Hello,

We build small inspection stations for 200 mm silicon wafers and need a desktop wafer flipper for them: a unit that takes a level wafer from our robot, holds it, turns it over and hands it back. We expect to buy 60 a year.

The wafer follows SEMI M1 and is 0.725 mm thick; rate the unit for 0.1 kg. Touch only the outer 3 mm of its faces. The robot comes from the front, 250 to 350 mm above the bench, with a hand up to 100 mm wide. It needs 12 mm of free height to bring the wafer in and 6 mm under the resting wafer, and it leaves before you take hold. Turn at 120 degrees a second, with hold, turn and release inside 4 s. Return the wafer level to 0.5 mm across its width. Plan for 250,000 turns.

If power fails, a held wafer stays held and an open unit stays open. The unit must tell none, one and two wafers apart before it turns. In our clean room nothing that rubs may stand open to the wafer, and whatever touches it must drain static to earth.

With a wafer in it, stay within 420 mm long, 230 wide, 480 high and 8 kg. It stands on a bench or hangs by its right side on our frame: four M6 on 186 by 34 mm, a 6 mm dowel midway between the rear pair, and a 10 mm thick levelling tab, 26 mm ahead of the front pair, its underside 8 mm above the lower row. Supply is 24 V, 45 W at most, with the motors on a separate line that our stop circuit cuts. The controller sits inside and talks RS-232 through a 9-pin plug.

A general machine shop will make it on three-axis machines, with no money for moulds or dies, and one fitter will assemble it. We hope for about 5,000 dollars each.

Regards

The designer's answer:

**What the wafer and the robot ask for**

The payload is only 1 N, so strength is not the problem. The problems are reach, a clean rim contact, and safe behaviour without power. The robot leaves before the unit takes hold, so the open gripper must be a tray. After half a turn the other side must be a tray too.

**Where the turning axis goes**

A yoke with a bearing on each side of the wafer would be stiff. The wafer takes 200 of the 230 mm width, though, which leaves 15 mm a side for arm, bearing and post. A bearing in front would block the robot. So the wafer overhangs from one drum behind it, on a level axis that runs front to back.

The axis is 298 mm above the bench. The wafer's lower rim then passes at 198, over a sloping box top that is about 127 high under the wafer's centre. The drum's face stands 5 mm behind the rim.

**Holding 3 mm of rim**

Vacuum cups need more face than the rim gives, and they let go when the supply fails. Jaws that close in the wafer's plane lose it as they open: a ledge that overlaps by 2 mm is gone after 2 mm of travel. I therefore open two forked plates square to the wafer, 10 mm each.

Four pads on each plate stand at 42 degrees to the axis, which leaves 120 mm between the front pair for the robot's hand. The thick pads have ledges and a centring wall. The thin pads have a finger that presses the rim and a tongue that cages it. The walls stand 0.3 outside the rim and the pads begin at a radius of 98, so contact is 2.0 mm wide when the wafer is centred and 2.3 at worst.

Open, the plates are 18.5 + 20 = 38.5 apart. The pads take 11.6 and 12.7 of that, which leaves 14.2 to enter. Under the resting wafer there is 9.5 to the plate, and 8.5 over the screw ends.

**A spring grips, a cam only opens**

A motor that squeezes would need current to hold and careful limits to protect the silicon. A tension spring does both jobs. At 0.11 N/mm, stretched 29 mm on a wafer, with 1.5 N wound in, it gives 4.7 N less guide friction, against 1 N of payload.

An idle pinion between two racks makes the jaws move alike, so the wafer stays on the axis. The cam pushes one jaw and, through the pinion, the other. It meets twice the spring's 6.8 N on a lever of about 6 mm, or 0.08 N m. With friction I estimate 0.10. The 20 mm gearmotor gives 0.29 at 0.3 A.

The cam's top is concentric, so open jaws rest there without power. Its low side stands 1 mm clear of the roller, so the gearhead takes nothing from the grip.

The wafer's centre is about 120 mm from the guide. A plain slide as long as the 28.9 mm carriage would lose over half the grip at a friction of 0.15, because its drag is 2 × 0.15 × 120 / 28.9 = 1.2 times the force on the wafer. Two ball carriages on one 9 mm rail avoid that. The hollow 6061 arms see little: 5.7 N × 79 mm on a section modulus of about 450 mm³ is 1 MPa.

**Turning the head**

The head weighs about 2.2 kg, with a radius of gyration near 45 mm, so its inertia is about 0.0045 kg m². Reaching 120 deg/s in 0.3 s takes 0.03 N m. Because the jaws balance each other and round holes in the rotor plate and in the large pulley offset the gearmotor, gravity adds little and I fit no brake.

A 42 mm stepper of 0.45 N m could do this directly, but it would block the axis, where the leads must pass. It sits below instead and drives through a 15 to 60 tooth belt, rated 1.3 N m at the head. Its 1000-line encoder then gives 16,000 counts a turn, or 0.08 mm across the wafer.

The stainless spindle has a 16 mm bore that passes the harness plug. Two 6805 bearings, 33 mm between centres, carry it in one turned housing. A wave washer takes out their end float. A lug on the large pulley meets two set stops, 5 degrees beyond level each way.

**Leads that must not wear out**

Leads looped round the axis would twist at every one of 250,000 turns. A 12-way slip ring on a plate behind the spindle avoids this. Only the earth strap to the right jaw flexes, in a wide U.

Earth runs from the base through the slip ring to the rotor plate, then by strap and spring to the jaws and into static-dissipative acetal pads. A magnet on each slider faces a Hall sensor. The summed jaw opening reads 0 when empty, 1.2 on one wafer and 1.95 on two.

**Keeping dust behind the drum**

The sliders close the drum's windows from behind, 0.5 mm off. When open they still cover them: each slider's inner edge then stands 10 mm from the middle, and its window begins at 10.5. Holes for a key to the rotor plate's screws would leave two 4 mm openings in each window there, so the sliders have none. The price is paid in service, as the sliders must come off before that plate can. A fixed disc closes the drum's back with a 0.75 mm gap, so no seal rubs.

**Made without tooling**

At 60 a year, castings and mouldings would carry their tools' whole cost. Frame, rotor plate, sliders and arms are milled from 6061, with every pocket open to a face and edge holes drilled in jigs. Covers are 1.5 mm 5052, laser-cut and folded. Pads are milled too, since 240 a year of each kind cannot pay for a mould. Belt, rail, motors, slip ring and sensors are catalogue parts, which serves the price.

A 10 mm side plate takes the customer's M6 screws and dowel, and two M4 screws bear on his tab. When the unit hangs, 66 N acts about 75 mm from the wall. The three M5 share 66 × 75 / 23 = 215 N, or 72 N each.

**Assembly and service**

The fitter builds the box, then the spindle, bearings and housing as one cartridge on the bench, which enters the upright from behind. Pulley, belt and slip ring follow. The rotor plate is screwed on from the front, then the sliders go in as a pair, in mesh. The cover slides on with its leads already plugged in. Drum, jaw plates and rear cover come last. A new belt means taking off the rear cover and the slip ring's plate, and unplugging the ring's harness.

**Check against the brief**

- Payload of 0.1 kg: met by calculation; guide friction must be measured.
- Rim contact: met, 2.3 mm at worst.
- Robot access: met, with 14.2 mm to enter, 8.5 under the wafer, a 120 mm opening and the axis at 298.
- Speed and cycle: met by calculation; 0.75 + 1.8 + 0.75 = 3.3 s.
- Level to 0.5 mm: to be tested, since belt and carriages add to the encoder's step. On a bench it also needs adjustable feet.
- 250,000 turns: to be tested. Spring hooks, earth strap and slip ring are the doubts.
- Power failure: met for shut and fully open jaws; a stop in mid-stroke is to be tested.
- None, one or two wafers: met by the gap readings, once taught.
- Clean room: met by the layout, as the sliders cover the windows with the jaws shut and open. Particle count and pad resistance are to be tested.
- Size: met, 375 long, 200 wide and 429 high.
- Mass: met, about 6.7 kg by estimate.
- Frame, stop circuit and serial link: met. The M6 holes lie on 186 by 34 mm with the dowel midway between the rear pair, and the levelling screws take the 10 mm tab 26 ahead of the front pair, 8 above the lower row. The motors have their own supply pin, and the serial plug is a DE-9.
- 45 W: to be tested. Logic takes 5 W and the grip 7.2, which leaves 33 for the roll drive.
- Price: not costed. Stock drives, milled plate and folded sheet serve it.

Three weak spots remain. The roll stops have no buffer: the blow on the lug and its two M3 screws at 120 deg/s must be worked out before release, and a buffer added if they can't take it. Play in the racks lets both jaws drop by an estimated 0.2 to 0.3 mm at each turn, so the sensors are taught in both level positions. The levelling screws correct only front-to-back tilt; the roll drive sets the other. On a bench they have no tab to bear on, so that tilt needs adjustable feet on both sides, which aren't in the model yet.

design.py (build123d, millimetres) builds the pieces and their assembly, and ends with product, the parts list, where each made piece names the folder of its shop programs. Its other words: bodies: what moves as one, the first standing still; joins: how the copies of a body hold; joints: a tree, each at 0 in the pose drawn; stops: copies that meet at the end of a range; couples: gears, screws, belts and cables; followers: pushed along until they touch; springs: their two ends; cables: drawn only; order: each copy with the way it comes from, and how far; show: about six seconds of the product at work; carries: the load of its use; yearly: how many are made in a year; spec: the ratings, loads, sizes and flows of such a product; drives: what moves each axis; tools: tool points with their payload. Part 1 of 3:

FILE: design.py
"""Wafer flipper for 200 mm wafers: a clamshell gripper on a rolling drum, over its control box."""
import math

from build123d import *


# ---------------------------------------------------------------- axes
AXIS_Z = 298                # roll axis above the floor
LEAN = 2.5
ROLL_END = 95               # level is 90 each way; a limit switch trips at 92, and the stop lies 3 beyond
STROKE = 10                 # each jaw
WAFER_R, WAFER_Y = 100, 29  # SEMI M1 wafer, 200 x 0.725, and its centre
DRUM_Y = WAFER_Y + WAFER_R + 5      # the drum's face clears the wafer's rim

# ---------------------------------------------------------------- holes
PITCH = {2: 0.4, 2.5: 0.45, 3: 0.5, 4: 0.7, 5: 0.8, 6: 1}
CLEAR = {2: 2.4, 2.5: 2.9, 3: 3.4, 4: 4.5, 5: 5.5}
COUNTERBORE = {3: (6, 3), 4: (8, 4.5), 5: (10, 5.5)}
LEAD_IN, DOWEL_PRESS = 0.5, 0.02        # the hole that keeps a dowel is reamed so much under size
SLOT_LEAD_IN = 0.3                      # of two dowels, one goes into a reamed hole and the other into a slot that points at it

# ---------------------------------------------------------------- control box
BOX_W, LOW, FACE_TOP, DECK, SLOPE = 150, 15, 116, 181, 21.5
SHEET, BEND_R = 1.5, 2
KNEE_Y = (DECK - FACE_TOP) / math.tan(math.radians(SLOPE))
WALL_T, WALL_RIM, WALL_POCKET, WALL_BANDS = 10, 15, 7, (35, 47) # where the pocket begins, left and right
INNER_W = BOX_W - 2 * WALL_T
UPRIGHT_Y, UPRIGHT_T = 208, 12                                  # place and thickness
BACK_Y, UPRIGHT_MID = UPRIGHT_Y + UPRIGHT_T, UPRIGHT_Y + UPRIGHT_T / 2
BASE_T, BASE_FLOOR, BASE_POCKET = 12, 5, (96, 30, 200)          # pocket: width, from, to
BASE_MID, BASE_TOP = LOW + BASE_T / 2, LOW + BASE_T
FACE_SCREWS = (-55.5, 55.5)
SLOPE_SCREW_Y, DECK_SCREW_Y = 73, 177
WALL_BASE_SCREWS, WALL_UPRIGHT_SCREWS = (40, 110, 170), (50, 110, 160)
UPRIGHT_SCREWS, UPRIGHT_DOWELS = (-28, 0, 28), (-44, 44)
UPRIGHT_SLOT = (6, 4.05)                                        # in the base, for the left ISO 2338 dowel: length, width
FOOT_D, FOOT_WEB, FEET = 40, 6, [(-54, 20), (-54, 200)]
LAMP_Z, POWER_Z, SERIAL_Z = 81.5, 63.5, 39.5
POWER_W, POWER_H, POWER_PITCH, POWER_OUT, POWER_IN = 14, 9.8, 4.2, 8, 16    # Mini-Fit Jr., 2 x 3
SERIAL_POSTS, SERIAL_SHELL = 25, (17.9, 9.3)                    # DE-9, IEC 60807
SERIAL_NUT_L, JACK_STUD, JACK_NUT_T, TAG_T = 4.5, 9.5, 1.6, 0.8 # behind the end face; TAG_T: earth tab and bond lugs
EARTH, EARTH_BLADE, EARTH_PLUG = (30, 16), (6.3, 9, 11), (8, 3.2, 15)       # DIN 46244 blade: width, off its screw, height
COVER_TRAVEL, LOOP_Y, LOOP_Z = 230, (38, 140), (70, 118, 155)   # the end face's leads lie in a loop that pays out the cover's way

# side plate with the two levelling screws
SIDE_T, SIDE_H, SIDE_L = 10, 71, 218
LUG_OUT, LUG_H, LUG_LOW, LUG_HIGH = 15, 9.5, 16, 47
LEVEL_Y, LEVEL_L, LEVEL_TIPS, LEVEL_TRAVEL, M4_NUT_T = -10, 25, (32, 42), 2.8, 3.2
SIDE_TOE, SIDE_RELIEF, SIDE_WINDOWS, SIDE_WINDOW = 14, 14, (69.5, 148.5), (58, 36)
SIDE_SCREWS = [(y, 38) for y in (30, 109, 188)]
HOST_SCREWS = [(y, z) for y in (16, 202) for z in (24, 58)]     # M6, from the host's frame
HOST_PIN, HOST_PIN_D = (202, 41), 6                             # for the host's ISO 2338 dowel

# controller board
BOARD_W, BOARD_L, BOARD_T, BOARD_Y, BOARD_LIFT = 100, 130, 1.6, 118, 12
BOARD_Z = LOW + BASE_FLOOR + BOARD_LIFT
BOARD_HOLES = [(x, y) for x in (-42, 42) for y in (-52, 43)]
SERIES = {"XH": (2.5, 1, 4.9, 5.75, 7, 10), "PH": (2, 1, 3.9, 4.5, 6, 8), "PHD": (2, 2, 3.9, 5, 6.5, 8.5)}     # JST: pitch, rows, ends, width, header, mated
SOCKETS = {"power": ("XH", 4, -20, -58), "serial": ("XH", 3, 2, -58), "lamp": ("XH", 2, 18, -58),       # series, ways, x, y; no two are alike
           "encoder": ("XH", 5, -26, 46), "roll motor": ("XH", 6, -4, 46), "harness": ("PHD", 10, 20, 46),
           "emitter": ("PH", 2, -30, 58), "home": ("PH", 4, -15, 58), "limits": ("PH", 6, 4, 58), "receiver": ("PH", 3, 30, 58)}

# ---------------------------------------------------------------- upright; points are (x, height over the roll axis)
SHOULDER, CROWN, CROWN_W = 62, 83, 24                           # top behind the drum
PORT_W, PORT_H, PORT_Z = 90, 50, 68                             # cable port
UPRIGHT_POCKET, UPRIGHT_POCKETS = 8, [(x * 24, -89, 32, 82) for x in (-1, 1)]   # depth; x, y, width, height
TRAY_DEEP, TRAY_POSTS = 80, [(x, y) for x in (-52, 52) for y in (48, -260)]
TRAY_RELIEF, TRAY_GAP = 0.75, 0.25
GUIDE_LIFT, GUIDE_T, GUIDE_RIM, GUIDE_NOSE_R = 35, 3, 7, 25
GUIDE_POSTS = [(-46, -120), (46, -120), (50, -45), (-50, -45)]
GUIDE_WINDOW, LEAD_CLIPS = (-81, 72, 62), [(-47, -66), (47, -66)]               # window: height of its centre, width, height
BUNDLE_D, LEAD_D, HOME_LEAD_D, CLIP_T, CLIP_OUT = 5, 2, 2.5, 1.2, 10            # the head's harness, the sensors' leads, and their clips
CHANNEL_W, CHANNEL_DEEP, CHANNEL_R = 3, 3, 10                                   # for the home sensor's lead, in the front face
CHANNEL = [(CLIP_OUT, CROWN), (CLIP_OUT, 40), (34, 40), (34, -40), (4.5, -40), (4.5, -140)]
SHIELD_GAP, SHIELD_T, SHIELD_SCREWS = 0.75, 3, [(x, y) for x in (-45, 45) for y in (-40, 36)]
CLAMP_W, CLAMP_SCREW_Z, CLAMP_R, CLAMP_WAIST, CLAMP_STEP = 31, 213, 7, 11, 16.5
CLAMP_T, CLAMP_BLOCK, CLAMP_FOOT, CLAMP_FOOT_T, CLAMP_TUNNEL = 3, 7, 16, 2, 4
CLAMP_FOOT_SCREWS, CLAMP_FOOT_OUT = (-6.5, 6.5), 12
BEAM_X, BEAM_Y, BEAM_Z, BEAM_ARM_T, BEAM_ARM_H = 60, DRUM_Y + 2, 201, 6, 22
BEAM_ARM_SCREWS, BEAM_SENSOR, BEAM_RISE = (-6, 6), (15, 12, 4), 4.5
BEAM_SENSOR_SCREWS = [(11, BEAM_RISE - 4), (11, BEAM_RISE + 4)]
HOME_Y, HOME_W, HOME_T, HOME_H, HOME_EYE_UP = DRUM_Y + 13, 16, 7, 48, 3.5       # heights over the crown
HOME_BRACKET_T, HOME_SCREWS, HOME_SCREW_UP, HOME_LEAD_UP = 5, (-5, 5), 9.5, 22
HOME_FOOT_SCREWS, HOME_LEG = (-4.5, 4.5), 17                    # the sensor's lead passes over the bracket's leg
HOME_PLUG, HOME_CLIP_Y = (9, 5, 5), UPRIGHT_Y - 13

# ---------------------------------------------------------------- roll bearings and drive
BEARING_BORE, BEARING_D, BEARING_W = 25, 37, 7                  # 6805-2Z
NOSE_Y, LIP, LIP_D, HOUSING_D, HOUSING_FLANGE_D, HOUSING_FLANGE_T = UPRIGHT_Y - 26, 2, 33.5, 48, 66, 6
SEAT_CORNER_R = 0.2                                             # between the housing's bore and its lip; a 6805 allows 0.3 at most
BEARING_SEAT_D, SEAT_RELIEF = 25.01, (24.4, 1.5)                # ground to k5; the wheel's run-out: diameter, width
WAVE_T, WAVE_BORE = 2, 31       # the wave washer bears on the retainer: through both bearings it holds the front outer ring on the lip with 58 N
FRONT_BEARING_Y, REAR_BEARING_Y = NOSE_Y + LIP, BACK_Y + HOUSING_FLANGE_T - WAVE_T - BEARING_W
SPACER_L, ABUTMENT_D = REAR_BEARING_Y - FRONT_BEARING_Y - BEARING_W, 28.5
HOUSING_SPIGOT_D, HOUSING_PCD, RETAINER_T = HOUSING_D - 0.04, 57, 2
SPINDLE_BORE, SPINDLE_FLANGE_D, SPINDLE_FLANGE_T, SPINDLE_PCD, PILOT_D, PILOT_L = 16, 46, 5, 38, 24, 2      # the flange passes the upright's bore
SPINDLE_END_Y, SPINDLE_PORT_Y, SPINDLE_PORT_D, SPINDLE_DOWEL = BACK_Y + 33, NOSE_Y - 8, 14, (0, -19)      # port and bore pass the harness's plug, 12 x 5
NUT_D, NUT_T, NUT_PITCH, RELIEF_D, RELIEF_W = 38, 7, 1.5, 22.6, 3       # M25 x 1.5
KEY_W, KEY_L, KEY_DEEP, KEY_Y, KEYWAY_TO = 4, 10, 2.5, BACK_Y + 14.5, 14.3       # DIN 6885 A, small for the hollow shaft
BELT_PITCH, BELT_W, BELT_T, PITCH_LINE = 5, 9, 1.14, 0.57               # HTD 525-5M-9
LARGE_TEETH, SMALL_TEETH = 60, 15
GROOVE_DEEP, GROOVE_R, GROOVE_LIP, GROOVE_FLANK = 2.16, 1.56, 0.48, 7   # HTD 5M groove
LARGE_R, SMALL_R = (n * BELT_PITCH / math.tau - PITCH_LINE for n in (LARGE_TEETH, SMALL_TEETH))
PULLEY_Y, PULLEY_W, PULLEY_HOLE_D, PULLEY_HOLE_R = BACK_Y + 12, 12, 16, 30
PULLEY_HUB_D, PULLEY_HUB = 36, 3        # 3.5 of wall over the keyway; a steel spacer reaches from the hub through the retainer to the bearing
PULLEY_SPACER_L = PULLEY_Y - PULLEY_HUB - REAR_BEARING_Y - BEARING_W
RING_D, RING_L, RING_FLANGE_D, RING_FLANGE_T, RING_PCD, RING_SHAFT_D, RING_SHAFT_L = 22, 22, 44.5, 2.4, 35, 7.8, 9      # capsule slip ring
RING_Y = BACK_Y + GUIDE_LIFT            # its nose is let into the cable guide, and its shaft into a rubber bush in the spindle's end
MOTOR_DROP, MOTOR_W, MOTOR_L, ENCODER_L, MOTOR_HOLES, MOTOR_PILOT = 164.8, 42, 48, 15, 31, 22    # NEMA 17
MOTOR_PLATE, MOTOR_WINDOW, TENSION = (76, 60, 4), (48, 54), 3
MOTOR_PLATE_SCREWS = [(x, y) for x in (-31, 31) for y in (-17, 17)]
SMALL_HUB_Y = BACK_Y + 5
LUG_FROM, LUG_TO, LUG_FLANK, LUG_T, LUG_SCREWS = 35, 46, 11.5, 7.5, [(-4, 40), (4, 40)]
VANE_W, VANE_T, VANE_TO = 6, 1.5, 55
STOP_X, STOP_DROP, STOP_BLOCK, STOP_SCREWS, STOP_OUT, STOP_L = 41, 24, (27, 12, 11), (9, 17), 6.5, 25
SWITCH_L, SWITCH_W, SWITCH_H, SWITCH_SLOT, SWITCH_EAR, SWITCH_HOLES = 12, 6, 13.4, 6, 2, (-7, 7)
SWITCH_SET, LIMIT_R = 1, 59     # a switch shifts so far in its ears; the vane darkens a limit switch over the last 3 degrees before the stop

# ---------------------------------------------------------------- drum
DRUM_D, DRUM_END_Y, DRUM_WALL, DRUM_LEDGE, DRUM_EDGE = 150, UPRIGHT_Y - 1, 2.5, 1, 0.8
DRUM_BORE, DRUM_SCREWS = DRUM_D - 2 * DRUM_WALL, (155, 335)
WINDOW_FROM, WINDOW_TO, WINDOW_H, WINDOW_R = 10.5, 42.5, 39, 2
HOLDER_Y, HOLDER_W, HOLDER_T, HOLDER_TO, HOLDER_FOOT, HOLDER_L, HOLDER_CHANNEL = DRUM_Y + 4, 15.5, 3, 94, 3, 24, 0.6
FLAG_W, FLAG_T, FLAG_FROM, FLAG_TO, FLAG_TIP, FLAG_SCREW, FLAG_SLOT = 8, 0.8, 77, 96, 6.2, 80.8, (82.5, 8)
FLAG_NECK_X, FLAG_NECK_L, FLAG_NECK_W, FLAG_NECK_R = 91, 5, 5, 1
BEAM_EYE = (5, AXIS_Z - FLAG_TO + FLAG_T / 2 - BEAM_Z - BEAM_RISE)      # the light barrier's slit, level with a flag's tip

# ---------------------------------------------------------------- grip drive
# A spring shuts the jaws, and an idle pinion between two racks keeps them alike. The gearmotor turns a cam that can only push them open:
# its top is a dwell, on which they stay open without power, and its low side stands clear of the roller, so that the spring alone grips.
ROTOR_Y, ROTOR_T = DRUM_Y + 18, 9
ROTOR_BACK_Y, ROTOR_MID_Y = ROTOR_Y + ROTOR_T, ROTOR_Y + ROTOR_T / 2
ROTOR_WINDOWS = [(-46, -30, 28), (-42, 36, 20)]                 # x, y, diameter; they balance the head
RAIL_W, RAIL_H, RAIL_L, RAIL_SEAT, RAIL_HOLES = 9, 6.5, 135, 1, [(x, 0) for x in range(-60, 61, 20)]    # MGN9
CARRIAGE_L, CARRIAGE_W, CARRIAGE_H, CARRIAGE_X = 28.9, 20, 10, 38.5
CARRIAGE_HOLES, CARRIAGE_TAP, CARRIAGE_SINK = [(x, y) for x in (-5, 5) for y in (-7.5, 7.5)], 3, 2.5
SLIDER_T, SLIDER_L, SLIDER_H, OUTRIGGER = 6, 50, 46, (16, 33)
RIB_H, RIB_W, RIB_FROM = 1, 2.5, 27     # shoulders on the slider's back, for its carriage and its rack
CARRIAGE_PLAY = 0.15                    # the MGN9C carriage bears on the rib toward the long outrigger, and the other stands so far off
SLIDER_BACK_Y = ROTOR_Y + RAIL_SEAT - CARRIAGE_H
SLIDER_Y = SLIDER_BACK_Y - SLIDER_T
OPEN_END = STROKE + 0.5         # the stop dowels stand beyond the cam's lift
OPEN_STOPS = [(s * (SLIDER_L + OPEN_END + 2), -16) for s in (1, -1)]
MODULE, PINION_TEETH, BACKLASH, PINION_UP = 0.5, 24, 0.06, 38
PINION_R, PINION_W, PINION_HUB_D, PINION_HUB_L, PINION_BORE, PINION_PLAY = MODULE * PINION_TEETH / 2, 5.5, 9, 2.5, 6, 0.2
PIN_HOLE, PIN_PRESS, PIN_SEAT_L, PIN_HEAD = 5, 0.03, 7, (9, 1.5)
PIN_JOURNAL = (PINION_BORE - 0.04, PINION_W + PINION_HUB_L + PINION_PLAY)
RACK_FROM, RACK_H, RACK_T, RACK_GAPS, RACK_SCREWS, RACK_SCREW_OFF = -15, 8, 6, (-9, 4), (20, 29), 4
FAR_RACK, NEAR_RACK = PINION_UP + PINION_R + RACK_SCREW_OFF, PINION_UP - PINION_R - RACK_SCREW_OFF
GEARMOTOR_D, GEARMOTOR_L, GEARMOTOR_WEB, GEARMOTOR_SCREWS, GEARMOTOR_SHAFT = 20, 48, 2.5, (-7.5, 7.5), 4
GEARHEAD_L, GEARMOTOR_SHAFT_L = 19, 10
CAM_R, CAM_THROW, CAM_TOP, CAM_BLEND, CAM_T, CAM_Y = 13, 6, 18, 8, 5, ROTOR_Y - 2.2
ROLLER, ROLLER_D, ROLLER_W, ROLLER_OUT, ROLLER_STUD = (28, 42), 8, 5, 0.9, 5.5      # on the slider
CAM_CENTRE = (CAM_TOP + ROLLER_D / 2 - STROKE - ROLLER[0], -ROLLER[1])
SPRING_D, SPRING_WIRE, SPRING_COILS, SPRING_OUT, POST, POST_D, POST_L = 7, 0.7, 76, 4.5, (45, 18.5), 3, 7
SPRING_TENSION = (1.2, 1.9)     # wound in: the least and the most that it takes to part the coils, N
SPRING_FREE = (SPRING_COILS + 1) * SPRING_WIRE + 2 * (SPRING_D - 2 * SPRING_WIRE) + SPRING_WIRE     # both lengths to the middle of the hooks' wire
SPRING_L = 2 * POST[0] + POST_D + SPRING_WIRE
# Each slider carries a magnet over a linear Hall sensor. The sum of the two readings is the jaws' gap, whatever the play of the racks.
MAGNET_AF, MAGNET_H, SENSOR_X, SENSOR_SIZE, SENSOR_EYE, SENSOR_HOLES = 5.5, 4, POST[0] + STROKE / 2, (24, 11, 3), 2, [(-6, -3), (6, -3)]
LEAD_WINDOW_X, LEAD_WINDOW, HEAD_CLIP = 31, (12, 7), (8, -41)
STRAP_ENDS, STRAP_TURN_X, TAG_L = [(RACK_SCREWS[0], -NEAR_RACK), (14, -52)], 44, 12     # the earth strap, from the right slider to the rotor plate
HEAD_BOARD_W, HEAD_BOARD_L, HEAD_BOARD_X, HEAD_BOARD_LIFT, HEAD_BOARD_HOLES = 28, 64, 47, 8, [(0, -27), (0, 27)]
HEAD_SOCKETS = {"spindle": ("PHD", 10, 0, 17), "grip motor": ("PH", 6, 0, 5), "right jaw": ("PH", 3, 0, -6), "left jaw": ("PH", 4, 0, -17)}

# ---------------------------------------------------------------- jaws
JAW_GAP, JAW_T, TINE_W, TINE_TO, PAD_ANGLE = 18.5, 4, 18, 109.5, 42
TAIL_TO, CROTCH_R, TINE_ROOT = DRUM_Y - WAFER_Y - 7, 14, 26     # side outline
PAD_ANGLES = (PAD_ANGLE, 180 - PAD_ANGLE, 180 + PAD_ANGLE, -PAD_ANGLE)
ARM_T, ARM_H, ARM_NOSE_R, ARM_EDGE, ARM_L = 15, 36, 6, 0.8, SLIDER_Y - WAFER_Y
ARM_X = JAW_GAP / 2 + JAW_T + ARM_T / 2
ARM_ROOT_SCREWS, ARM_ROOT_DOWELS = (-6, 6), (-14, 14)
ARM_SCREWS, ARM_DOWELS = [(x, y) for x in (14, 86) for y in (-10, 10)], [(14, 0), (86, 0)]
ARM_SLOT = (4, 3.03)                                            # in slider and jaw plate, for an ISO 2338 dowel: length, width
ARM_SINK, ARM_POCKET = 4, (50, 58, 27, 12)                      # pocket: centre, length, width, depth
PAD_R, PAD_L, PAD_W, PAD_SCREWS = 103, 10, 14, (-2.5, 2.5)
PEGS, PEG_HOLE, PEG_D, PEG_L = (-4.5, 4.5), 3, 2.97, 2          # they locate a pad on its tine
THIN_T, THICK_T, OVERLAP = 6.1, 11.6, 0.5                       # empty, the fingers pass the ledges by OVERLAP: a wafer stops each jaw 0.6 sooner
LEDGE_T = (JAW_GAP + OVERLAP) / 2
TONGUE_W, TONGUE_L, TONGUE_PLAY, RIM_PLAY, BEVEL = 3.6, 6.6, 0.7, 0.3, 1.2
RIM_X, PAD_SCREW_L, PAD_WASHER = WAFER_R + RIM_PLAY - PAD_R, 10, (4.8, 1)
TONGUE_AT, SLOT_AT = RIM_X + TONGUE_W / 2 + 0.05, -1.3

# ================================================================ places and features
DOWN, UP = (Align.CENTER, Align.CENTER, Align.MAX), (Align.CENTER, Align.CENTER, Align.MIN)
FLIP = Rot(180, 0, 0)
HOLE_TABLE = []     # each hole that has been cut, for the drilling programs


def facing(y):
    """On the roll axis at y, with z toward the connector end."""
    return Plane((0, y, AXIS_Z), (1, 0, 0), (0, -1, 0)).location


def backing(y):
    return facing(y) * Rot(0, 180, 0)


def head(y, turn=0):
    return facing(y) * Rot(0, 0, turn - LEAN)


def head_back(y):
    return head(y) * Rot(0, 180, 0)


def jaw(turn, out=0):
    """At the wafer's centre, x toward the drum, z outward; turn is 0 for the right jaw, 180 for the left."""
    return Pos(0, WAFER_Y, AXIS_Z) * Rot(0, LEAN + turn, 0) * Plane.YZ.location * Pos(0, 0, out)


def beside(x):
    return Plane.YZ.offset(x).location


def on(points, z=0):
    return [Pos(x, y, z) for x, y in points]


def under(points, z=0):
    return [Pos(x, y, z) * FLIP for x, y in points]


def edge(point, outward):
    return Plane(point, z_dir=outward).location


def ring_of(diameter, angles):
    return [(diameter / 2 * math.cos(math.radians(a)), diameter / 2 * math.sin(math.radians(a))) for a in angles]


def shifted(points, dx=0, dy=0):
    return [(x + dx, y + dy) for x, y in points]


def hole(places, outline, **row):
    """Cuts a turned outline (radius, depth) at each place, whose z points out of the metal."""
    corners = [(0, 0, 0), *((r, 0, -depth) for r, depth in outline)]
    with Locations(*places):
        add(Solid.revolve(Face(Wire.make_polygon(corners)), 360, Axis.Z), mode=Mode.SUBTRACT)
    HOLE_TABLE.extend(dict(row, place=place) for place in places)


def drill_end(d, depth, through):
    return [(d / 2, depth), (0, depth + (0 if through else 0.3 * d))]


def drilled(places, d, depth):
    hole(places, [(d / 2, 0), *drill_end(d, depth, True)], kind="drill", d=d, depth=depth, through=True)


def counterbored(places, size, depth, sink=None):
    wide, deep, d = COUNTERBORE[size][0], sink or COUNTERBORE[size][1], CLEAR[size]
    hole(places, [(wide / 2, 0), (wide / 2, deep), (d / 2, deep), *drill_end(d, depth, True)],
         kind="drill", d=d, depth=depth, through=True, counterbore=(wide, deep))


def countersunk(places, size, depth):
    wide, d = 2.24 * size, CLEAR[size]
    hole(places, [(wide / 2, 0), (d / 2, (wide - d) / 2), *drill_end(d, depth, True)],
         kind="drill", d=d, depth=depth, through=True, countersink=wide)


def tapped(places, size, depth, through=False):
    core = size - PITCH[size]
    end = drill_end(size, depth, True) if through else [(size / 2, depth), (core / 2, depth), *drill_end(core, depth + 2 * PITCH[size], False)]
    hole(places, [(size / 2, 0), *end], kind="tap", d=size, depth=depth, through=through)


def reamed(places, d, depth, through=False):
    core = round(d) - 0.2
    end = drill_end(d, depth, True) if through else [(d / 2, depth), (core / 2, depth), *drill_end(core, depth + 1, False)]
    hole(places, [(d / 2 + 0.3, 0), (d / 2, 0.3), *end], kind="ream", d=d, depth=depth, through=through)


def bored(places, d, depth, through=False):
    hole(places, [(d / 2 + LEAD_IN, 0), (d / 2, LEAD_IN), *drill_end(d, depth, True)], kind="bore", d=d, depth=depth, through=through)


def dowel_slot(part, place, size, depth):
    """Cuts a slot along the place's x, down from the part's top face, and chamfers its mouth."""
    with BuildSketch(place) as slot:
        SlotOverall(*size)
    extrude(slot.sketch, -depth, mode=Mode.SUBTRACT)
    chamfer(part.edges(Select.LAST).group_by(Axis.Z)[-1], SLOT_LEAD_IN)


def turned(outline, mode=Mode.ADD):
    """Revolves a closed outline (radius, z) about z."""
    with BuildSketch(Plane.XZ) as half:
        Polygon(*outline, align=None)
    revolve(half.sketch, Axis.Z, mode=mode)


def near(vertices, points):
    return [v for v in vertices if any(math.dist((v.X, v.Y), p) < 0.01 for p in points)]


def cover_line(depth):
    """The cover's side view (y, z), depth under its outer face: front foot, brow, knee, rear end."""
    a = math.radians(SLOPE)
    return [(depth, LOW), (depth, FACE_TOP - depth * math.tan(math.pi / 4 - a / 2)),
            (KNEE_Y + depth * math.tan(a / 2), DECK - depth), (BACK_Y, DECK - depth)]


def top_screws(x, depth=0):
    slope = Pos(x, SLOPE_SCREW_Y, FACE_TOP + SLOPE_SCREW_Y * math.tan(math.radians(SLOPE))) * Rot(SLOPE, 0, 0)
    return [place * Pos(0, 0, -depth) for place in (slope, Pos(x, DECK_SCREW_Y, DECK))]


def switch_holes(places, z=0):
    return [place * Pos(x, 0, z) for place in places for x in SWITCH_HOLES]


def rim(diameter, angles, z):
    return [Rot(0, 0, a) * edge((diameter / 2, 0, z), (1, 0, 0)) for a in angles]


WALL_X = (BOX_W - WALL_T) / 2
WALL_SCREWS = [(y, BASE_MID) for y in WALL_BASE_SCREWS] + [(UPRIGHT_MID, z) for z in WALL_UPRIGHT_SCREWS]
HOUSING_SCREWS, SPINDLE_SCREWS = (ring_of(d, range(45, 360, 90)) for d in (HOUSING_PCD, SPINDLE_PCD))
MOTOR_SCREWS = [(x * MOTOR_HOLES / 2, y * MOTOR_HOLES / 2) for x in (-1, 1) for y in (-1, 1)]
STOP_FIXINGS = [(s * (STOP_X + x), -STOP_DROP) for s in (1, -1) for x in STOP_SCREWS]
BEAM_FIXINGS = [(s * BEAM_X, BEAM_Z - AXIS_Z + y) for s in (1, -1) for y in BEAM_ARM_SCREWS]
LIMITS = [Rot(0, 0, s * ROLL_END) * Pos(0, LIMIT_R) * Rot(0, 0, 180) for s in (-1, 1)]
SENSOR_PLACES = [(s * SENSOR_X, POST[1] - SENSOR_EYE) for s in (1, -1)]
SENSOR_SCREWS = [p for at in SENSOR_PLACES for p in shifted(SENSOR_HOLES, *at)]
RING_SCREWS = ring_of(RING_PCD, (90, 210, 330))
PAD_HOLES = [p for x in PAD_SCREWS for p in ring_of(2 * (PAD_R + x), PAD_ANGLES)]


# ================================================================ control box
def make_base_plate():
    """The upright's right dowel places it, in a reamed hole; the left one only squares it, in a slot that points at that hole."""
    width, start, end = BASE_POCKET
    left_dowel, right_dowel = ((x, UPRIGHT_MID) for x in UPRIGHT_DOWELS)
    with BuildPart() as plate:
        with Locations((0, (SHEET + BACK_Y) / 2)):
            Box(INNER_W, BACK_Y - SHEET, BASE_T, align=UP)
        with BuildSketch(Plane.XY.offset(BASE_FLOOR)):
            with Locations((0, (start + end) / 2)):
                RectangleRounded(width, end - start, 9)
        extrude(amount=BASE_T, mode=Mode.SUBTRACT)
        dowel_slot(plate, Pos(*left_dowel, BASE_T), UPRIGHT_SLOT, BASE_T)
        tapped(on(shifted(BOARD_HOLES, dy=BOARD_Y), BASE_FLOOR), 3, BASE_FLOOR, True)
        tapped(on(FEET, BASE_T), 5, BASE_T, True)
        tapped(on([EARTH], BASE_T), 4, 8)
        counterbored(under([(x, UPRIGHT_MID) for x in UPRIGHT_SCREWS]), 4, BASE_T)
        reamed(on([right_dowel], BASE_T), 4, BASE_T, True)
        tapped([edge((x, SHEET, BASE_T / 2), (0, -1, 0)) for x in FACE_SCREWS], 4, 9.5)
        tapped([edge((s * INNER_W / 2, y, BASE_T / 2), (s, 0, 0)) for s in (-1, 1) for y in WALL_BASE_SCREWS], 4, 9)
    return plate.part


def side_wall(outward):
    """Outline in (y, z), inner face on z = 0; outward is 1 for the right wall, -1 for the left."""
    line, pocket = cover_line(SHEET), cover_line(SHEET + WALL_RIM)
    with BuildPart() as wall:
        with BuildSketch() as outline:
            Polygon((BACK_Y, LOW), *line[::-1], align=None)
            fillet(near(outline.vertices(), line[1:3]), BEND_R + 1)
        extrude(amount=outward * WALL_T)
        with BuildSketch() as hollow:
            rear, band = UPRIGHT_Y - 4, WALL_BANDS[outward > 0]
            Polygon((pocket[0][0], band), (rear, band), (rear, pocket[3][1]), pocket[2], pocket[1], align=None)
            fillet(hollow.vertices(), 9)
        extrude(amount=outward * WALL_POCKET, mode=Mode.SUBTRACT)
        counterbored((on if outward > 0 else under)(WALL_SCREWS, outward * WALL_T), 4, WALL_T)
        tapped([beside(0).inverse() * p for p in top_screws(outward * WALL_T / 2, SHEET)], 4, 8.5)
        if outward > 0:
            tapped(under(SIDE_SCREWS), 5, WALL_T, True)
    return wall.part


def make_right_wall():
    return side_wall(1)


def make_left_wall():
    return side_wall(-1)


def d_shape(wide, high, radius):
    """Outline of a D shell, broad side up."""
    lean = high * math.tan(math.radians(10))
    with BuildSketch(mode=Mode.PRIVATE) as shape:
        Polygon((-wide / 2 - 0.4, high / 2), (-wide / 2 - 0.4 + lean, -high / 2), (wide / 2 + 0.4 - lean, -high / 2), (wide / 2 + 0.4, high / 2), align=None)
        fillet(shape.vertices(), radius)
    return shape.sketch


def face_cutouts():
    """What is cut from the end face, in (x, z)."""
    with BuildSketch(mode=Mode.PRIVATE) as cuts:
        with Locations((0, LAMP_Z)):
            Circle(2.55)
        with Locations((0, POWER_Z)):
            Rectangle(POWER_W + 0.3, POWER_H + 0.3)
        with Locations((0, SERIAL_Z)):
            add(d_shape(SERIAL_SHELL[0] + 1, SERIAL_SHELL[1] + 1, 3))
            with GridLocations(SERIAL_POSTS, 0, 2, 1):
                Circle(1.6)
        with Locations(*[(x, BASE_MID) for x in FACE_SCREWS]):
            Circle(CLEAR[4] / 2)
    return cuts.sketch


def deck_cutouts():
    """What is cut from the level top, in (x, y): room for the upright, the leads' notch and two clinch nuts."""
    with BuildSketch(mode=Mode.PRIVATE) as cuts:
        with Locations((0, UPRIGHT_Y - 0.3)):
            Rectangle(INNER_W + 0.6, 2 * UPRIGHT_T, align=(Align.CENTER, Align.MIN))
        with Locations((0, UPRIGHT_Y)):
            RectangleRounded(CLAMP_W - 5, 2 * CLAMP_TUNNEL + 2, 2)
        with Locations(*[(x, UPRIGHT_Y - CLAMP_FOOT_OUT) for x in CLAMP_FOOT_SCREWS]):
            Circle(2.1)
    return cuts.sketch


def make_cover():
    outer, inner = cover_line(0), cover_line(SHEET)
    with BuildPart() as cover:
        with BuildSketch(Plane.YZ) as side:
            Polygon(*inner, *outer[::-1], align=None)
            fillet(near(side.vertices(), inner[1:3]), BEND_R)
            fillet(near(side.vertices(), outer[1:3]), BEND_R + SHEET)
        extrude(amount=BOX_W / 2, both=True)
        extrude(Plane.XZ * face_cutouts(), SHEET, dir=(0, 1, 0), mode=Mode.SUBTRACT)
        extrude(Plane.XY.offset(DECK) * deck_cutouts(), SHEET, dir=(0, 0, -1), mode=Mode.SUBTRACT)
        drilled(top_screws(-WALL_X) + top_screws(WALL_X), CLEAR[4], SHEET)
    return cover.part


def make_side_plate():
    """Outline in (y, z). Toes and feet are for the bench. In its host the unit hangs by this plate: it swings on a dowel at the rear until the
    two screws, which bear on a tab of the host's frame, have levelled it, and four M6 then clamp it."""
    lugs = (LUG_LOW, LUG_HIGH)
    with BuildPart() as plate:
        with BuildSketch() as outline:
            Rectangle(SIDE_L, SIDE_H, align=Align.MIN)
            with Locations(*[(-LUG_OUT, z) for z in lugs]):
                Rectangle(LUG_OUT, LUG_H, align=Align.MIN)
            with Locations((SIDE_L / 2, 0)):
                RectangleRounded(SIDE_L - 2 * SIDE_TOE, 2 * SIDE_RELIEF, 12, mode=Mode.SUBTRACT)
            with Locations(*[(y, (SIDE_H + SIDE_RELIEF) / 2) for y in SIDE_WINDOWS]):
                RectangleRounded(*SIDE_WINDOW, 8, mode=Mode.SUBTRACT)
            roots = [(0, z + up) for z in lugs for up in (0, LUG_H)]
            fillet(near(outline.vertices(), roots), 3.5)
            fillet(near(outline.vertices(), [(-LUG_OUT, z) for _, z in roots] + [(x, z) for x in (0, SIDE_L) for z in (0, SIDE_H)]), 1.5)
        extrude(amount=SIDE_T)
        counterbored(on(SIDE_SCREWS, SIDE_T), 5, SIDE_T)
        tapped(on(HOST_SCREWS, SIDE_T), 6, SIDE_T, True)
        reamed(on([HOST_PIN], SIDE_T), HOST_PIN_D, SIDE_T, True)
        tapped([edge((LEVEL_Y, LUG_HIGH + LUG_H, SIDE_T / 2), (0, 1, 0)), edge((LEVEL_Y, LUG_LOW, SIDE_T / 2), (0, -1, 0))], 4, LUG_H, True)
    return plate.part


def bare_board(width, length, holes):
    with BuildPart() as board:
        with BuildSketch():
            RectangleRounded(width, length, 3)
        extrude(amount=BOARD_T)
        drilled(on(holes, BOARD_T), 3.2, BOARD_T)
    return board.part


def make_board():
    return bare_board(BOARD_W, BOARD_L, BOARD_HOLES)


# ================================================================ upright and what it carries
def make_upright():
    """Origin on the roll axis in the back face; z points to the rear. The home sensor's lead runs down a channel in the front face,
    which the shield disc and the cable clamp close, so that it never comes near the roll drive."""
    half, foot, mid = INNER_W / 2, BASE_TOP - AXIS_Z, -UPRIGHT_T / 2
    with BuildPart() as plate:
        with BuildSketch() as outline:
            top = [(half, SHOULDER), (CROWN_W / 2, CROWN), (-CROWN_W / 2, CROWN), (-half, SHOULDER)]
            Polygon((-half, foot), (half, foot), *top, align=None)
            fillet(near(outline.vertices(), top), 5)
            with Locations((0, -MOTOR_DROP)):
                RectangleRounded(*MOTOR_WINDOW, 6.5, mode=Mode.SUBTRACT)
            with Locations((0, PORT_Z - AXIS_Z)):
                RectangleRounded(PORT_W, PORT_H, 10, mode=Mode.SUBTRACT)
        extrude(amount=-UPRIGHT_T)
        with BuildSketch():
            for x, y, width, height in UPRIGHT_POCKETS:
                with Locations((x, y)):
                    RectangleRounded(width, height, 7)
        extrude(amount=-UPRIGHT_POCKET, mode=Mode.SUBTRACT)
        with BuildSketch(Plane.XY.offset(-UPRIGHT_T)):
            with BuildLine():
                FilletPolyline(*CHANNEL, radius=CHANNEL_R)
                offset(amount=CHANNEL_W / 2)
            make_face()
        extrude(amount=CHANNEL_DEEP, mode=Mode.SUBTRACT)
        bored([Pos()], HOUSING_D, UPRIGHT_T, True)
        tapped(on(HOUSING_SCREWS + shifted(MOTOR_PLATE_SCREWS, dy=-MOTOR_DROP)), 4, UPRIGHT_T, True)
        tapped(on(TRAY_POSTS + GUIDE_POSTS + LEAD_CLIPS), 4, 8)
        tapped(on(STOP_FIXINGS), 3, 6.5)
        tapped(switch_holes(LIMITS), 2.5, 5.5)
        drilled(on(BEAM_FIXINGS), CLEAR[3], UPRIGHT_T)
        tapped(on([(0, CLAMP_SCREW_Z - AXIS_Z)]), 4, UPRIGHT_T, True)
        tapped(under(SHIELD_SCREWS, -UPRIGHT_T), 3, 6.5)
        tapped([edge((s * half, z - AXIS_Z, mid), (s, 0, 0)) for s in (-1, 1) for z in WALL_UPRIGHT_SCREWS], 4, 9)
        tapped([edge((x, foot, mid), (0, -1, 0)) for x in UPRIGHT_SCREWS], 4, 10)
        reamed([edge((x, foot, mid), (0, -1, 0)) for x in UPRIGHT_DOWELS], 4 - DOWEL_PRESS, 8)
        tapped([edge((x, CROWN, mid), (0, 1, 0)) for x in HOME_FOOT_SCREWS], 3, 6.5)
    return plate.part


def make_shield_disc():
    """Closes the back of the drum, with a labyrinth gap all round."""
    with BuildPart() as disc:
        Cylinder(DRUM_BORE / 2 - SHIELD_GAP, SHIELD_T, align=UP)
        drilled([Pos(0, 0, SHIELD_T)], HOUSING_D + 0.3, SHIELD_T)
        drilled(on(SHIELD_SCREWS, SHIELD_T), CLEAR[3], SHIELD_T)
    return disc.part


TRAY_H, TRAY_MID = AXIS_Z + SHOULDER - LOW, (SHOULDER + LOW - AXIS_Z) / 2
TRAY_CORNER, TRAY_EAR = SHEET + BEND_R + TRAY_RELIEF, SHEET + TRAY_GAP


def make_rear_cover():
    """A tray over belt and slip ring. Origin in the middle of its inner face."""
    with BuildPart() as tray:
        for plane, across, along in ((Plane.XZ, INNER_W, TRAY_H), (Plane.YZ, TRAY_H, INNER_W)):
            with BuildSketch(plane) as channel:
                with Locations((0, SHEET)):
                    Rectangle(across, TRAY_DEEP + SHEET, align=(Align.CENTER, Align.MAX))
                Rectangle(across - 2 * SHEET, TRAY_DEEP, align=(Align.CENTER, Align.MAX), mode=Mode.SUBTRACT)
                fillet(near(channel.vertices(), [(s * across / 2, SHEET) for s in (-1, 1)]), BEND_R + SHEET)
                fillet(near(channel.vertices(), [(s * (across / 2 - SHEET), 0) for s in (-1, 1)]), BEND_R)
            extrude(amount=along / 2 - TRAY_CORNER, both=True)
            with BuildSketch(plane):
                with Locations(*[(s * (across - SHEET) / 2, -TRAY_DEEP) for s in (-1, 1)]):
                    Rectangle(SHEET, TRAY_DEEP - BEND_R - TRAY_RELIEF, align=(Align.CENTER, Align.MIN))
            extrude(amount=along / 2 - TRAY_EAR, both=True)
        drilled(on(shifted(TRAY_POSTS, dy=-TRAY_MID), SHEET), CLEAR[4], SHEET)
    return tray.part


def make_cable_guide():
    """Carries the slip ring on the roll axis, and leads its harness down behind the belt."""
    height, width, high = GUIDE_WINDOW
    with BuildPart() as guide:
        with BuildSketch() as outline:
            (foot_x, foot_y), (side_x, side_y) = GUIDE_POSTS[1:3]
            corners = [(s * (x + GUIDE_RIM), y) for x, y in ((foot_x, foot_y - GUIDE_RIM), (side_x, side_y)) for s in (-1, 1)]
            nose = [(s * GUIDE_NOSE_R * math.tan(math.radians(30)), GUIDE_NOSE_R) for s in (1, -1)]
            Polygon(*corners[:2], corners[3], *nose, corners[2], align=None)
            fillet(near(outline.vertices(), nose), GUIDE_NOSE_R - 5)
            fillet(near(outline.vertices(), corners), GUIDE_RIM)
            with Locations((0, height)):
                RectangleRounded(width, high, 10, mode=Mode.SUBTRACT)
        extrude(amount=GUIDE_T)
        drilled([Pos(0, 0, GUIDE_T)], RING_D + 0.3, GUIDE_T)
        drilled(on(GUIDE_POSTS, GUIDE_T), CLEAR[4], GUIDE_T)
        tapped(on(RING_SCREWS, GUIDE_T), 4, GUIDE_T, True)
    return guide.part


def make_cable_clamp():
    """Ties the cover's rear edge to the upright, and covers the light barrier's leads. Origin in the corner between the two."""
    half, eye = CLAMP_W / 2, CLAMP_SCREW_Z - DECK
    tilt = math.atan2(eye - CLAMP_WAIST, -half) - math.asin(CLAMP_R / math.hypot(half, eye - CLAMP_WAIST))
    touch = (CLAMP_R * math.sin(tilt), eye - CLAMP_R * math.cos(tilt))
    with BuildPart() as clamp:
        with BuildSketch() as bell:
            with BuildLine():
                Polyline((-touch[0], touch[1]), (-half, CLAMP_WAIST), (-half, 0), (half, 0), (half, CLAMP_WAIST), touch)
                ThreePointArc(touch, (0, eye + CLAMP_R), (-touch[0], touch[1]))
            make_face()
            fillet(near(bell.vertices(), [(-half, CLAMP_WAIST), (half, CLAMP_WAIST)]), 12)
        extrude(amount=CLAMP_FOOT)
        with Locations((0, CLAMP_STEP, CLAMP_T), (0, CLAMP_FOOT_T, CLAMP_BLOCK)):
            Box(2 * CLAMP_W, 2 * eye, CLAMP_FOOT, align=(Align.CENTER, Align.MIN, Align.MIN), mode=Mode.SUBTRACT)
        Box(2 * CLAMP_W, 2 * CLAMP_TUNNEL, 2 * CLAMP_TUNNEL, mode=Mode.SUBTRACT)
        drilled([Pos(0, eye, CLAMP_T)], CLEAR[4], CLAMP_T)
        drilled([edge((x, CLAMP_FOOT_T, CLAMP_FOOT_OUT), (0, 1, 0)) for x in CLAMP_FOOT_SCREWS], CLEAR[3], CLAMP_FOOT_T)
    return clamp.part


def make_sensor_arm():
    length = UPRIGHT_Y - BEAM_Y
    with BuildPart() as arm:
        with BuildSketch() as outline:
            Rectangle(length, BEAM_ARM_H, align=(Align.MIN, Align.CENTER))
            fillet(outline.vertices().group_by(Axis.X)[0], 2)
        extrude(amount=BEAM_ARM_T / 2, both=True)
        tapped(on(BEAM_SENSOR_SCREWS, BEAM_ARM_T / 2), 2, BEAM_ARM_T, True)
        tapped([edge((length, y, 0), (1, 0, 0)) for y in BEAM_ARM_SCREWS], 3, 9.5)
    return arm.part


def make_home_bracket():
    """Reaches over the drum. Origin behind the sensor, level with the upright's crown."""
    reach, high, t = BACK_Y - HOME_Y - HOME_T, HOME_LEG, HOME_BRACKET_T
    with BuildPart() as bracket:
        with BuildSketch() as outline:
            Polygon((0, 0), (reach, 0), (reach, t), (t, t), (t, high), (0, high), align=None)
            fillet(near(outline.vertices(), [(t, t)]), 2.5)
            fillet(near(outline.vertices(), [(0, 0), (t, high), (reach, t)]), 2)
        extrude(amount=HOME_W / 2, both=True)
        drilled([edge((reach - UPRIGHT_T / 2, t, z), (0, 1, 0)) for z in HOME_FOOT_SCREWS], CLEAR[3], t)
        tapped([edge((0, HOME_SCREW_UP, z), (-1, 0, 0)) for z in HOME_SCREWS], 2.5, t, True)
        tapped([edge((HOME_CLIP_Y - HOME_Y - HOME_T, t, 0), (0, 1, 0))], 4, t, True)
    return bracket.part


# ================================================================ roll joint
def make_bearing_housing():
    """Origin in the flange's seat on the upright; z points to the rear."""
    nose, r, seat, c = NOSE_Y - BACK_Y, HOUSING_SPIGOT_D / 2, BEARING_D / 2, LEAD_IN
    with BuildPart() as housing:
        turned([(LIP_D / 2, nose), (r - c, nose), (r, nose + c), (r, 0), (HOUSING_FLANGE_D / 2, 0), (HOUSING_FLANGE_D / 2, HOUSING_FLANGE_T),
                (seat + c, HOUSING_FLANGE_T), (seat, HOUSING_FLANGE_T - c), (seat, nose + LIP), (LIP_D / 2, nose + LIP)])
        fillet(housing.edges().filter_by(GeomType.CIRCLE).filter_by(lambda e: math.isclose(e.radius, seat)).sort_by(Axis.Z)[0], SEAT_CORNER_R)
        drilled(on(HOUSING_SCREWS, HOUSING_FLANGE_T), CLEAR[4], HOUSING_FLANGE_T)
    return housing.part

def make_bearing_retainer():
    with BuildPart() as retainer:
        Cylinder(HOUSING_FLANGE_D / 2, RETAINER_T, align=UP)
        drilled([Pos(0, 0, RETAINER_T)], WAVE_BORE, RETAINER_T)
        drilled(on(HOUSING_SCREWS, RETAINER_T), CLEAR[4], RETAINER_T)
    return retainer.part


def sleeve(bore, outside, length):
    with BuildPart() as tube:
        Cylinder(outside / 2, length, align=UP)
        Cylinder(bore / 2, length, align=UP, mode=Mode.SUBTRACT)
    return tube.part


INNER_SPACER, PULLEY_SPACER = ((BEARING_BORE + 0.1, ABUTMENT_D, length) for length in (SPACER_L, PULLEY_SPACER_L))


def make_inner_spacer():
    return sleeve(*INNER_SPACER)


def make_pulley_spacer():
    """A closed ring, through which the locknut clamps the inner rings."""
    return sleeve(*PULLEY_SPACER)


# along the spindle, from its flange's face
SPINDLE_SHOULDER, SPINDLE_STEP, SPINDLE_RELIEF, SPINDLE_END = (
    y - ROTOR_BACK_Y for y in (FRONT_BEARING_Y, REAR_BEARING_Y + BEARING_W, PULLEY_Y + PULLEY_W - RELIEF_W - 0.5, SPINDLE_END_Y))
PULLEY_SEAT_D, SPIGOT_D = BEARING_BORE - 0.03, PILOT_D - 0.03


def make_spindle():
    r, seat, bore, c = BEARING_BORE / 2, PULLEY_SEAT_D / 2, SPINDLE_BORE / 2, LEAD_IN
    ground, neck = BEARING_SEAT_D / 2, SEAT_RELIEF[0] / 2
    with BuildPart() as spindle:
        turned([(bore, -PILOT_L), (SPIGOT_D / 2 - c, -PILOT_L), (SPIGOT_D / 2, c - PILOT_L), (SPIGOT_D / 2, 0), (SPINDLE_FLANGE_D / 2, 0),
                (SPINDLE_FLANGE_D / 2, SPINDLE_FLANGE_T), (ABUTMENT_D / 2, SPINDLE_FLANGE_T), (ABUTMENT_D / 2, SPINDLE_SHOULDER),
                (neck, SPINDLE_SHOULDER), (neck, SPINDLE_SHOULDER + SEAT_RELIEF[1]), (ground, SPINDLE_SHOULDER + SEAT_RELIEF[1]),
                (ground, SPINDLE_STEP), (seat, SPINDLE_STEP), (seat, SPINDLE_RELIEF), (RELIEF_D / 2, SPINDLE_RELIEF),
                (RELIEF_D / 2, SPINDLE_RELIEF + RELIEF_W), (r, SPINDLE_RELIEF + RELIEF_W), (r, SPINDLE_END - 1), (r - 1, SPINDLE_END), (bore, SPINDLE_END)])
        with BuildSketch(Plane.ZX.offset(r - KEY_DEEP)):
            with Locations((KEY_Y - ROTOR_BACK_Y, 0)):
                SlotOverall(KEY_L, KEY_W)
        extrude(amount=KEY_W, mode=Mode.SUBTRACT)
        tapped(under(SPINDLE_SCREWS), 4, SPINDLE_FLANGE_T, True)
        reamed(under([SPINDLE_DOWEL]), 3 - DOWEL_PRESS, SPINDLE_FLANGE_T, True)
        drilled(rim(ABUTMENT_D, [90], SPINDLE_PORT_Y - ROTOR_BACK_Y), SPINDLE_PORT_D, ABUTMENT_D / 2 - 3)
    return spindle.part


def groove_form(radius):
    """The upper half of an HTD 5M groove on +x: the centres of root and lip, then where root, flank and lip end."""
    flank = Vector(1, 0).rotate(Axis.Z, GROOVE_FLANK)
    across, root = flank.rotate(Axis.Z, 90), Vector(radius - GROOVE_DEEP + GROOVE_R, 0)
    beside_root = root + across * (GROOVE_R + GROOVE_LIP)
    lip = across * beside_root.dot(across) + flank * math.sqrt((radius - GROOVE_LIP) ** 2 - beside_root.dot(across) ** 2)
    return root, lip, root + across * GROOVE_R, lip - across * GROOVE_LIP, lip.normalized() * radius


def toothed(radius, teeth):
    """Outline of an HTD 5M pulley."""
    foot, shoulder, land = groove_form(radius)[2:]
    with BuildLine(mode=Mode.PRIVATE) as pitch:
        Line(foot, shoulder)
        RadiusArc(shoulder, land, -GROOVE_LIP)
        mirror(about=Plane.XZ)
        ThreePointArc(foot, (radius - GROOVE_DEEP, 0), (foot.X, -foot.Y))
        RadiusArc(land, Vector(land.X, -land.Y).rotate(Axis.Z, 360 / teeth), -radius)
    with BuildSketch(mode=Mode.PRIVATE) as outline:
        make_face([e.rotate(Axis.Z, 360 * k / teeth) for k in range(teeth) for e in pitch.edges()])
    return outline.sketch


PULLEY_HOLES = ring_of(2 * PULLEY_HOLE_R, range(210, 331, 40))      # on the gearmotor's side, to balance it


def make_large_pulley():
    r, c = BEARING_BORE / 2, LEAD_IN
    with BuildPart() as pulley:
        extrude(toothed(LARGE_R, LARGE_TEETH), PULLEY_W, dir=(0, 0, 1))
        Cylinder(PULLEY_HUB_D / 2, PULLEY_HUB, align=DOWN)
        turned([(0, -PULLEY_HUB), (r + c, -PULLEY_HUB), (r, c - PULLEY_HUB), (r, PULLEY_W - c), (r + c, PULLEY_W), (0, PULLEY_W)], Mode.SUBTRACT)
        with BuildSketch():
            Rectangle(KEY_W, KEYWAY_TO, align=(Align.CENTER, Align.MIN))
        extrude(amount=PULLEY_W, both=True, mode=Mode.SUBTRACT)
        drilled(on(PULLEY_HOLES, PULLEY_W), PULLEY_HOLE_D, PULLEY_W)
        drilled(on(LUG_SCREWS, PULLEY_W), CLEAR[3], PULLEY_W)
    return pulley.part


def make_stop_lug():
    """Its flanks lie level on the stop screws; its vane breaks the limit switches."""
    over = math.radians(ROLL_END - 90)
    root, tip = (LUG_FLANK / math.cos(over) - y * math.tan(over) for y in (LUG_FROM, LUG_TO))
    with BuildPart() as lug:
        with BuildSketch() as body:
            Polygon((-root, LUG_FROM), (root, LUG_FROM), (tip, LUG_TO), (-tip, LUG_TO), align=None)
            fillet(body.vertices(), 1)
        extrude(amount=-LUG_T)
        with BuildSketch(Plane.XY.offset(-LUG_T)) as vane:
            add(body.sketch_local)
            with Locations((0, LUG_TO)):
                Rectangle(VANE_W, VANE_TO - LUG_TO, align=(Align.CENTER, Align.MIN))
            fillet(near(vane.vertices(), [(s * VANE_W / 2, LUG_TO) for s in (-1, 1)]), 2.5)
        extrude(amount=VANE_T)
        tapped(on(LUG_SCREWS), 3, LUG_T, True)
    return lug.part


def make_stop_block():
    """Origin under the stop screw; the left one lies turned round."""
    length, width, high = STOP_BLOCK
    with BuildPart() as block:
        with BuildSketch():
            with Locations((length / 2 - width / 2, 0)):
                RectangleRounded(length, width, 1.5)
        extrude(amount=high)
        drilled(on([(x, 0) for x in STOP_SCREWS], high), CLEAR[3], high)
        tapped([edge((0, width / 2, STOP_OUT), (0, 1, 0))], 4, width, True)
    return block.part


def make_motor_plate():
    width, high, t = MOTOR_PLATE
    with BuildPart() as plate:
        with BuildSketch():
            RectangleRounded(width, high, 4)
            Circle(MOTOR_PILOT / 2 + 0.15, mode=Mode.SUBTRACT)
            with Locations(*MOTOR_PLATE_SCREWS):
                SlotCenterToCenter(2 * TENSION, CLEAR[4], 90, mode=Mode.SUBTRACT)
        extrude(amount=t)
        drilled(on(MOTOR_SCREWS, t), CLEAR[3], t)
    return plate.part


# ================================================================ drum and grip drive
def make_rotor_plate():
    with BuildPart() as plate:
        Cylinder(DRUM_BORE / 2 - 0.05, ROTOR_T, align=DOWN)
        Box(DRUM_D, RAIL_W + 0.06, RAIL_SEAT, align=DOWN, mode=Mode.SUBTRACT)
        for x, y, d in ROTOR_WINDOWS:
            with Locations((x, y)):
                Cylinder(d / 2, ROTOR_T, align=DOWN, mode=Mode.SUBTRACT)
        with BuildSketch():     # beside each jaw sensor, for its lead and plug
            with Locations(*[(s * LEAD_WINDOW_X, POST[1]) for s in (1, -1)]):
                SlotOverall(*LEAD_WINDOW)
        extrude(amount=-ROTOR_T, mode=Mode.SUBTRACT)
        bored(under([(0, 0)], -ROTOR_T), PILOT_D, PILOT_L + 0.5)
        bored(under([CAM_CENTRE], -ROTOR_T), GEARMOTOR_D + 0.2, ROTOR_T - GEARMOTOR_WEB)
        reamed(on([CAM_CENTRE]), 7, GEARMOTOR_WEB, True)
        drilled(on(shifted([(x, 0) for x in GEARMOTOR_SCREWS], *CAM_CENTRE)), CLEAR[2.5], GEARMOTOR_WEB)
        reamed(on([(0, PINION_UP)]), PIN_HOLE, ROTOR_T, True)
        counterbored(on(SPINDLE_SCREWS), 4, ROTOR_T)
        reamed(on([SPINDLE_DOWEL]), 3, ROTOR_T, True)
        reamed(on(OPEN_STOPS), 4 - DOWEL_PRESS, ROTOR_T, True)
        tapped(on(RAIL_HOLES, -RAIL_SEAT), 3, ROTOR_T - RAIL_SEAT, True)
        tapped(on(SENSOR_SCREWS), 2.5, 6)
        tapped(on(STRAP_ENDS[1:]), 3, ROTOR_T, True)
        tapped(under([HEAD_CLIP], -ROTOR_T), 4, ROTOR_T, True)
        tapped(under(shifted(HEAD_BOARD_HOLES, HEAD_BOARD_X), -ROTOR_T), 3, 6)
        tapped(rim(DRUM_BORE - 0.1, DRUM_SCREWS, -ROTOR_T / 2), 3, 7)
        tapped(rim(DRUM_BORE - 0.1, (0, 180), -ROTOR_T / 2), 3, 6)
    return plate.part


def make_head_board():
    """Joins the leads of the gearmotor and the jaw sensors to the harness, and its earth cores to the upper pillar."""
    return bare_board(HEAD_BOARD_W, HEAD_BOARD_L, HEAD_BOARD_HOLES)


def make_drum():
    r, bore, deep, ledge = DRUM_D / 2, DRUM_BORE / 2, DRUM_Y - DRUM_END_Y, DRUM_Y - ROTOR_Y
    with BuildPart() as drum:
        turned([(0, 0), (r - DRUM_EDGE, 0), (r, -DRUM_EDGE), (r, deep), (bore + LEAD_IN, deep), (bore, deep + LEAD_IN), (bore, ledge),
                (bore - DRUM_LEDGE, ledge), (bore - DRUM_LEDGE, -DRUM_WALL), (0, -DRUM_WALL)])
        with BuildSketch():
            with GridLocations(WINDOW_FROM + WINDOW_TO, 0, 2, 1):
                RectangleRounded(WINDOW_TO - WINDOW_FROM, WINDOW_H, WINDOW_R)
        extrude(amount=-DRUM_WALL, mode=Mode.SUBTRACT)
        drilled(rim(DRUM_D, (0, 180), DRUM_Y - ROTOR_MID_Y), CLEAR[3], DRUM_WALL + 0.5)
        countersunk(rim(DRUM_D, DRUM_SCREWS, DRUM_Y - ROTOR_MID_Y), 3, DRUM_WALL + 0.5)
    return drum.part


def make_flag_holder():
    """Sits on the drum's rim; origin on the roll axis."""
    r = DRUM_D / 2
    with BuildPart() as holder:
        with BuildSketch() as tab:
            Rectangle(HOLDER_TO, HOLDER_W, align=(Align.MIN, Align.CENTER))
            chamfer(tab.vertices().group_by(Axis.X)[-1], 2)
            Circle(r, mode=Mode.SUBTRACT)
        extrude(amount=-HOLDER_L)
        with Locations((r + HOLDER_FOOT, 0, -HOLDER_T)):
            Box(HOLDER_TO, 2 * HOLDER_W, HOLDER_L, align=(Align.MIN, Align.CENTER, Align.MAX), mode=Mode.SUBTRACT)
        Box(3 * r, FLAG_W + 0.2, HOLDER_CHANNEL, align=DOWN, mode=Mode.SUBTRACT)
        tapped([Pos(FLAG_SCREW, 0, -HOLDER_CHANNEL)], 2, HOLDER_T - HOLDER_CHANNEL, True)
        drilled(rim(DRUM_D + 2 * HOLDER_FOOT, [0], HOLDER_Y - ROTOR_MID_Y), CLEAR[3], HOLDER_FOOT + 0.5)
    return holder.part


def flag_cutouts():
    """The slot for its screw, and the two notches that leave a neck behind the tip."""
    with BuildSketch(mode=Mode.PRIVATE) as cuts:
        with Locations((FLAG_SLOT[0], 0)):
            SlotOverall(FLAG_SLOT[1], CLEAR[2])
        with Locations(*[(FLAG_NECK_X, s * (FLAG_NECK_W + FLAG_W) / 2) for s in (-1, 1)]):
            RectangleRounded(FLAG_NECK_L, FLAG_W, FLAG_NECK_R)
    return cuts.sketch


def make_flag():
    """Slides in its holder until its tip breaks the light barrier, within 8 degrees of level; origin on the roll axis."""
    inner, outer = (FLAG_TO - FLAG_T, 0), (FLAG_TO, FLAG_T)
    with BuildPart() as flag:
        with BuildSketch(Plane.XZ) as side:
            Polygon((FLAG_FROM, 0), inner, (inner[0], FLAG_T - FLAG_TIP), (FLAG_TO, FLAG_T - FLAG_TIP), outer, (FLAG_FROM, FLAG_T), align=None)
            fillet(near(side.vertices(), [inner]), FLAG_T)
            fillet(near(side.vertices(), [outer]), 2 * FLAG_T)
        extrude(amount=FLAG_W / 2, both=True)
        extrude(flag_cutouts(), FLAG_T, mode=Mode.SUBTRACT)
    return flag.part


def make_slider():
    """Closes its window from behind. The long outrigger carries the right rack or the roller, the short one the left rack or the earth strap.
    The carriage drops between two ribs and bears on one, and the rack's back lies against a third; two dowels clock the arm.
    Spring post and magnet stand either side."""
    start, end = OUTRIGGER
    rack_back, shoulder = RACK_H - MODULE - RACK_SCREW_OFF, (CARRIAGE_W + RIB_W) / 2
    top, bottom, half = FAR_RACK + rack_back + RIB_W, -NEAR_RACK - RACK_H + rack_back, SLIDER_H / 2
    with BuildPart() as slider:
        with BuildSketch() as outline:
            Rectangle(SLIDER_L, SLIDER_H, align=(Align.MIN, Align.CENTER))
            with Locations((start, bottom)):
                Rectangle(end - start, top - bottom, align=Align.MIN)
            fillet(near(outline.vertices(), [(x, s * half) for x in OUTRIGGER for s in (-1, 1)]), 3.5)
            fillet(near(outline.vertices(), [(x, y) for x in OUTRIGGER for y in (top, bottom)] + [(x, s * half) for x in (0, SLIDER_L) for s in (-1, 1)]), 2)
        extrude(amount=-SLIDER_T)
        with BuildSketch(Plane.XY.offset(-SLIDER_T)):
            with Locations((RIB_FROM, shoulder), (RIB_FROM, -shoulder - CARRIAGE_PLAY)):
                Rectangle(SLIDER_L - RIB_FROM, RIB_W, align=(Align.MIN, Align.CENTER))
            with Locations((start, FAR_RACK + rack_back), (start, rack_back - NEAR_RACK)):
                Rectangle(end - start, RIB_W, align=Align.MIN)
            add(outline.sketch_local, mode=Mode.INTERSECT)
        extrude(amount=-RIB_H)
        counterbored(on(shifted(CARRIAGE_HOLES, CARRIAGE_X)), 3, SLIDER_T, CARRIAGE_SINK)
        counterbored(under([(ARM_X, y) for y in ARM_ROOT_SCREWS], -SLIDER_T), 4, SLIDER_T, CARRIAGE_SINK)
        reamed(under([(ARM_X, ARM_ROOT_DOWELS[0])], -SLIDER_T), 3, SLIDER_T, True)
        dowel_slot(slider, Pos(ARM_X, ARM_ROOT_DOWELS[1]) * Rot(0, 0, 90), ARM_SLOT, SLIDER_T)
        posts = [(POST[0], s * POST[1]) for s in (-1, 1)]
        tapped(under([(x, y) for x in RACK_SCREWS for y in (FAR_RACK, -NEAR_RACK)] + posts, -SLIDER_T), 3, SLIDER_T, True)
        tapped(under([ROLLER], -SLIDER_T), 4, SLIDER_T, True)
    return slider.part
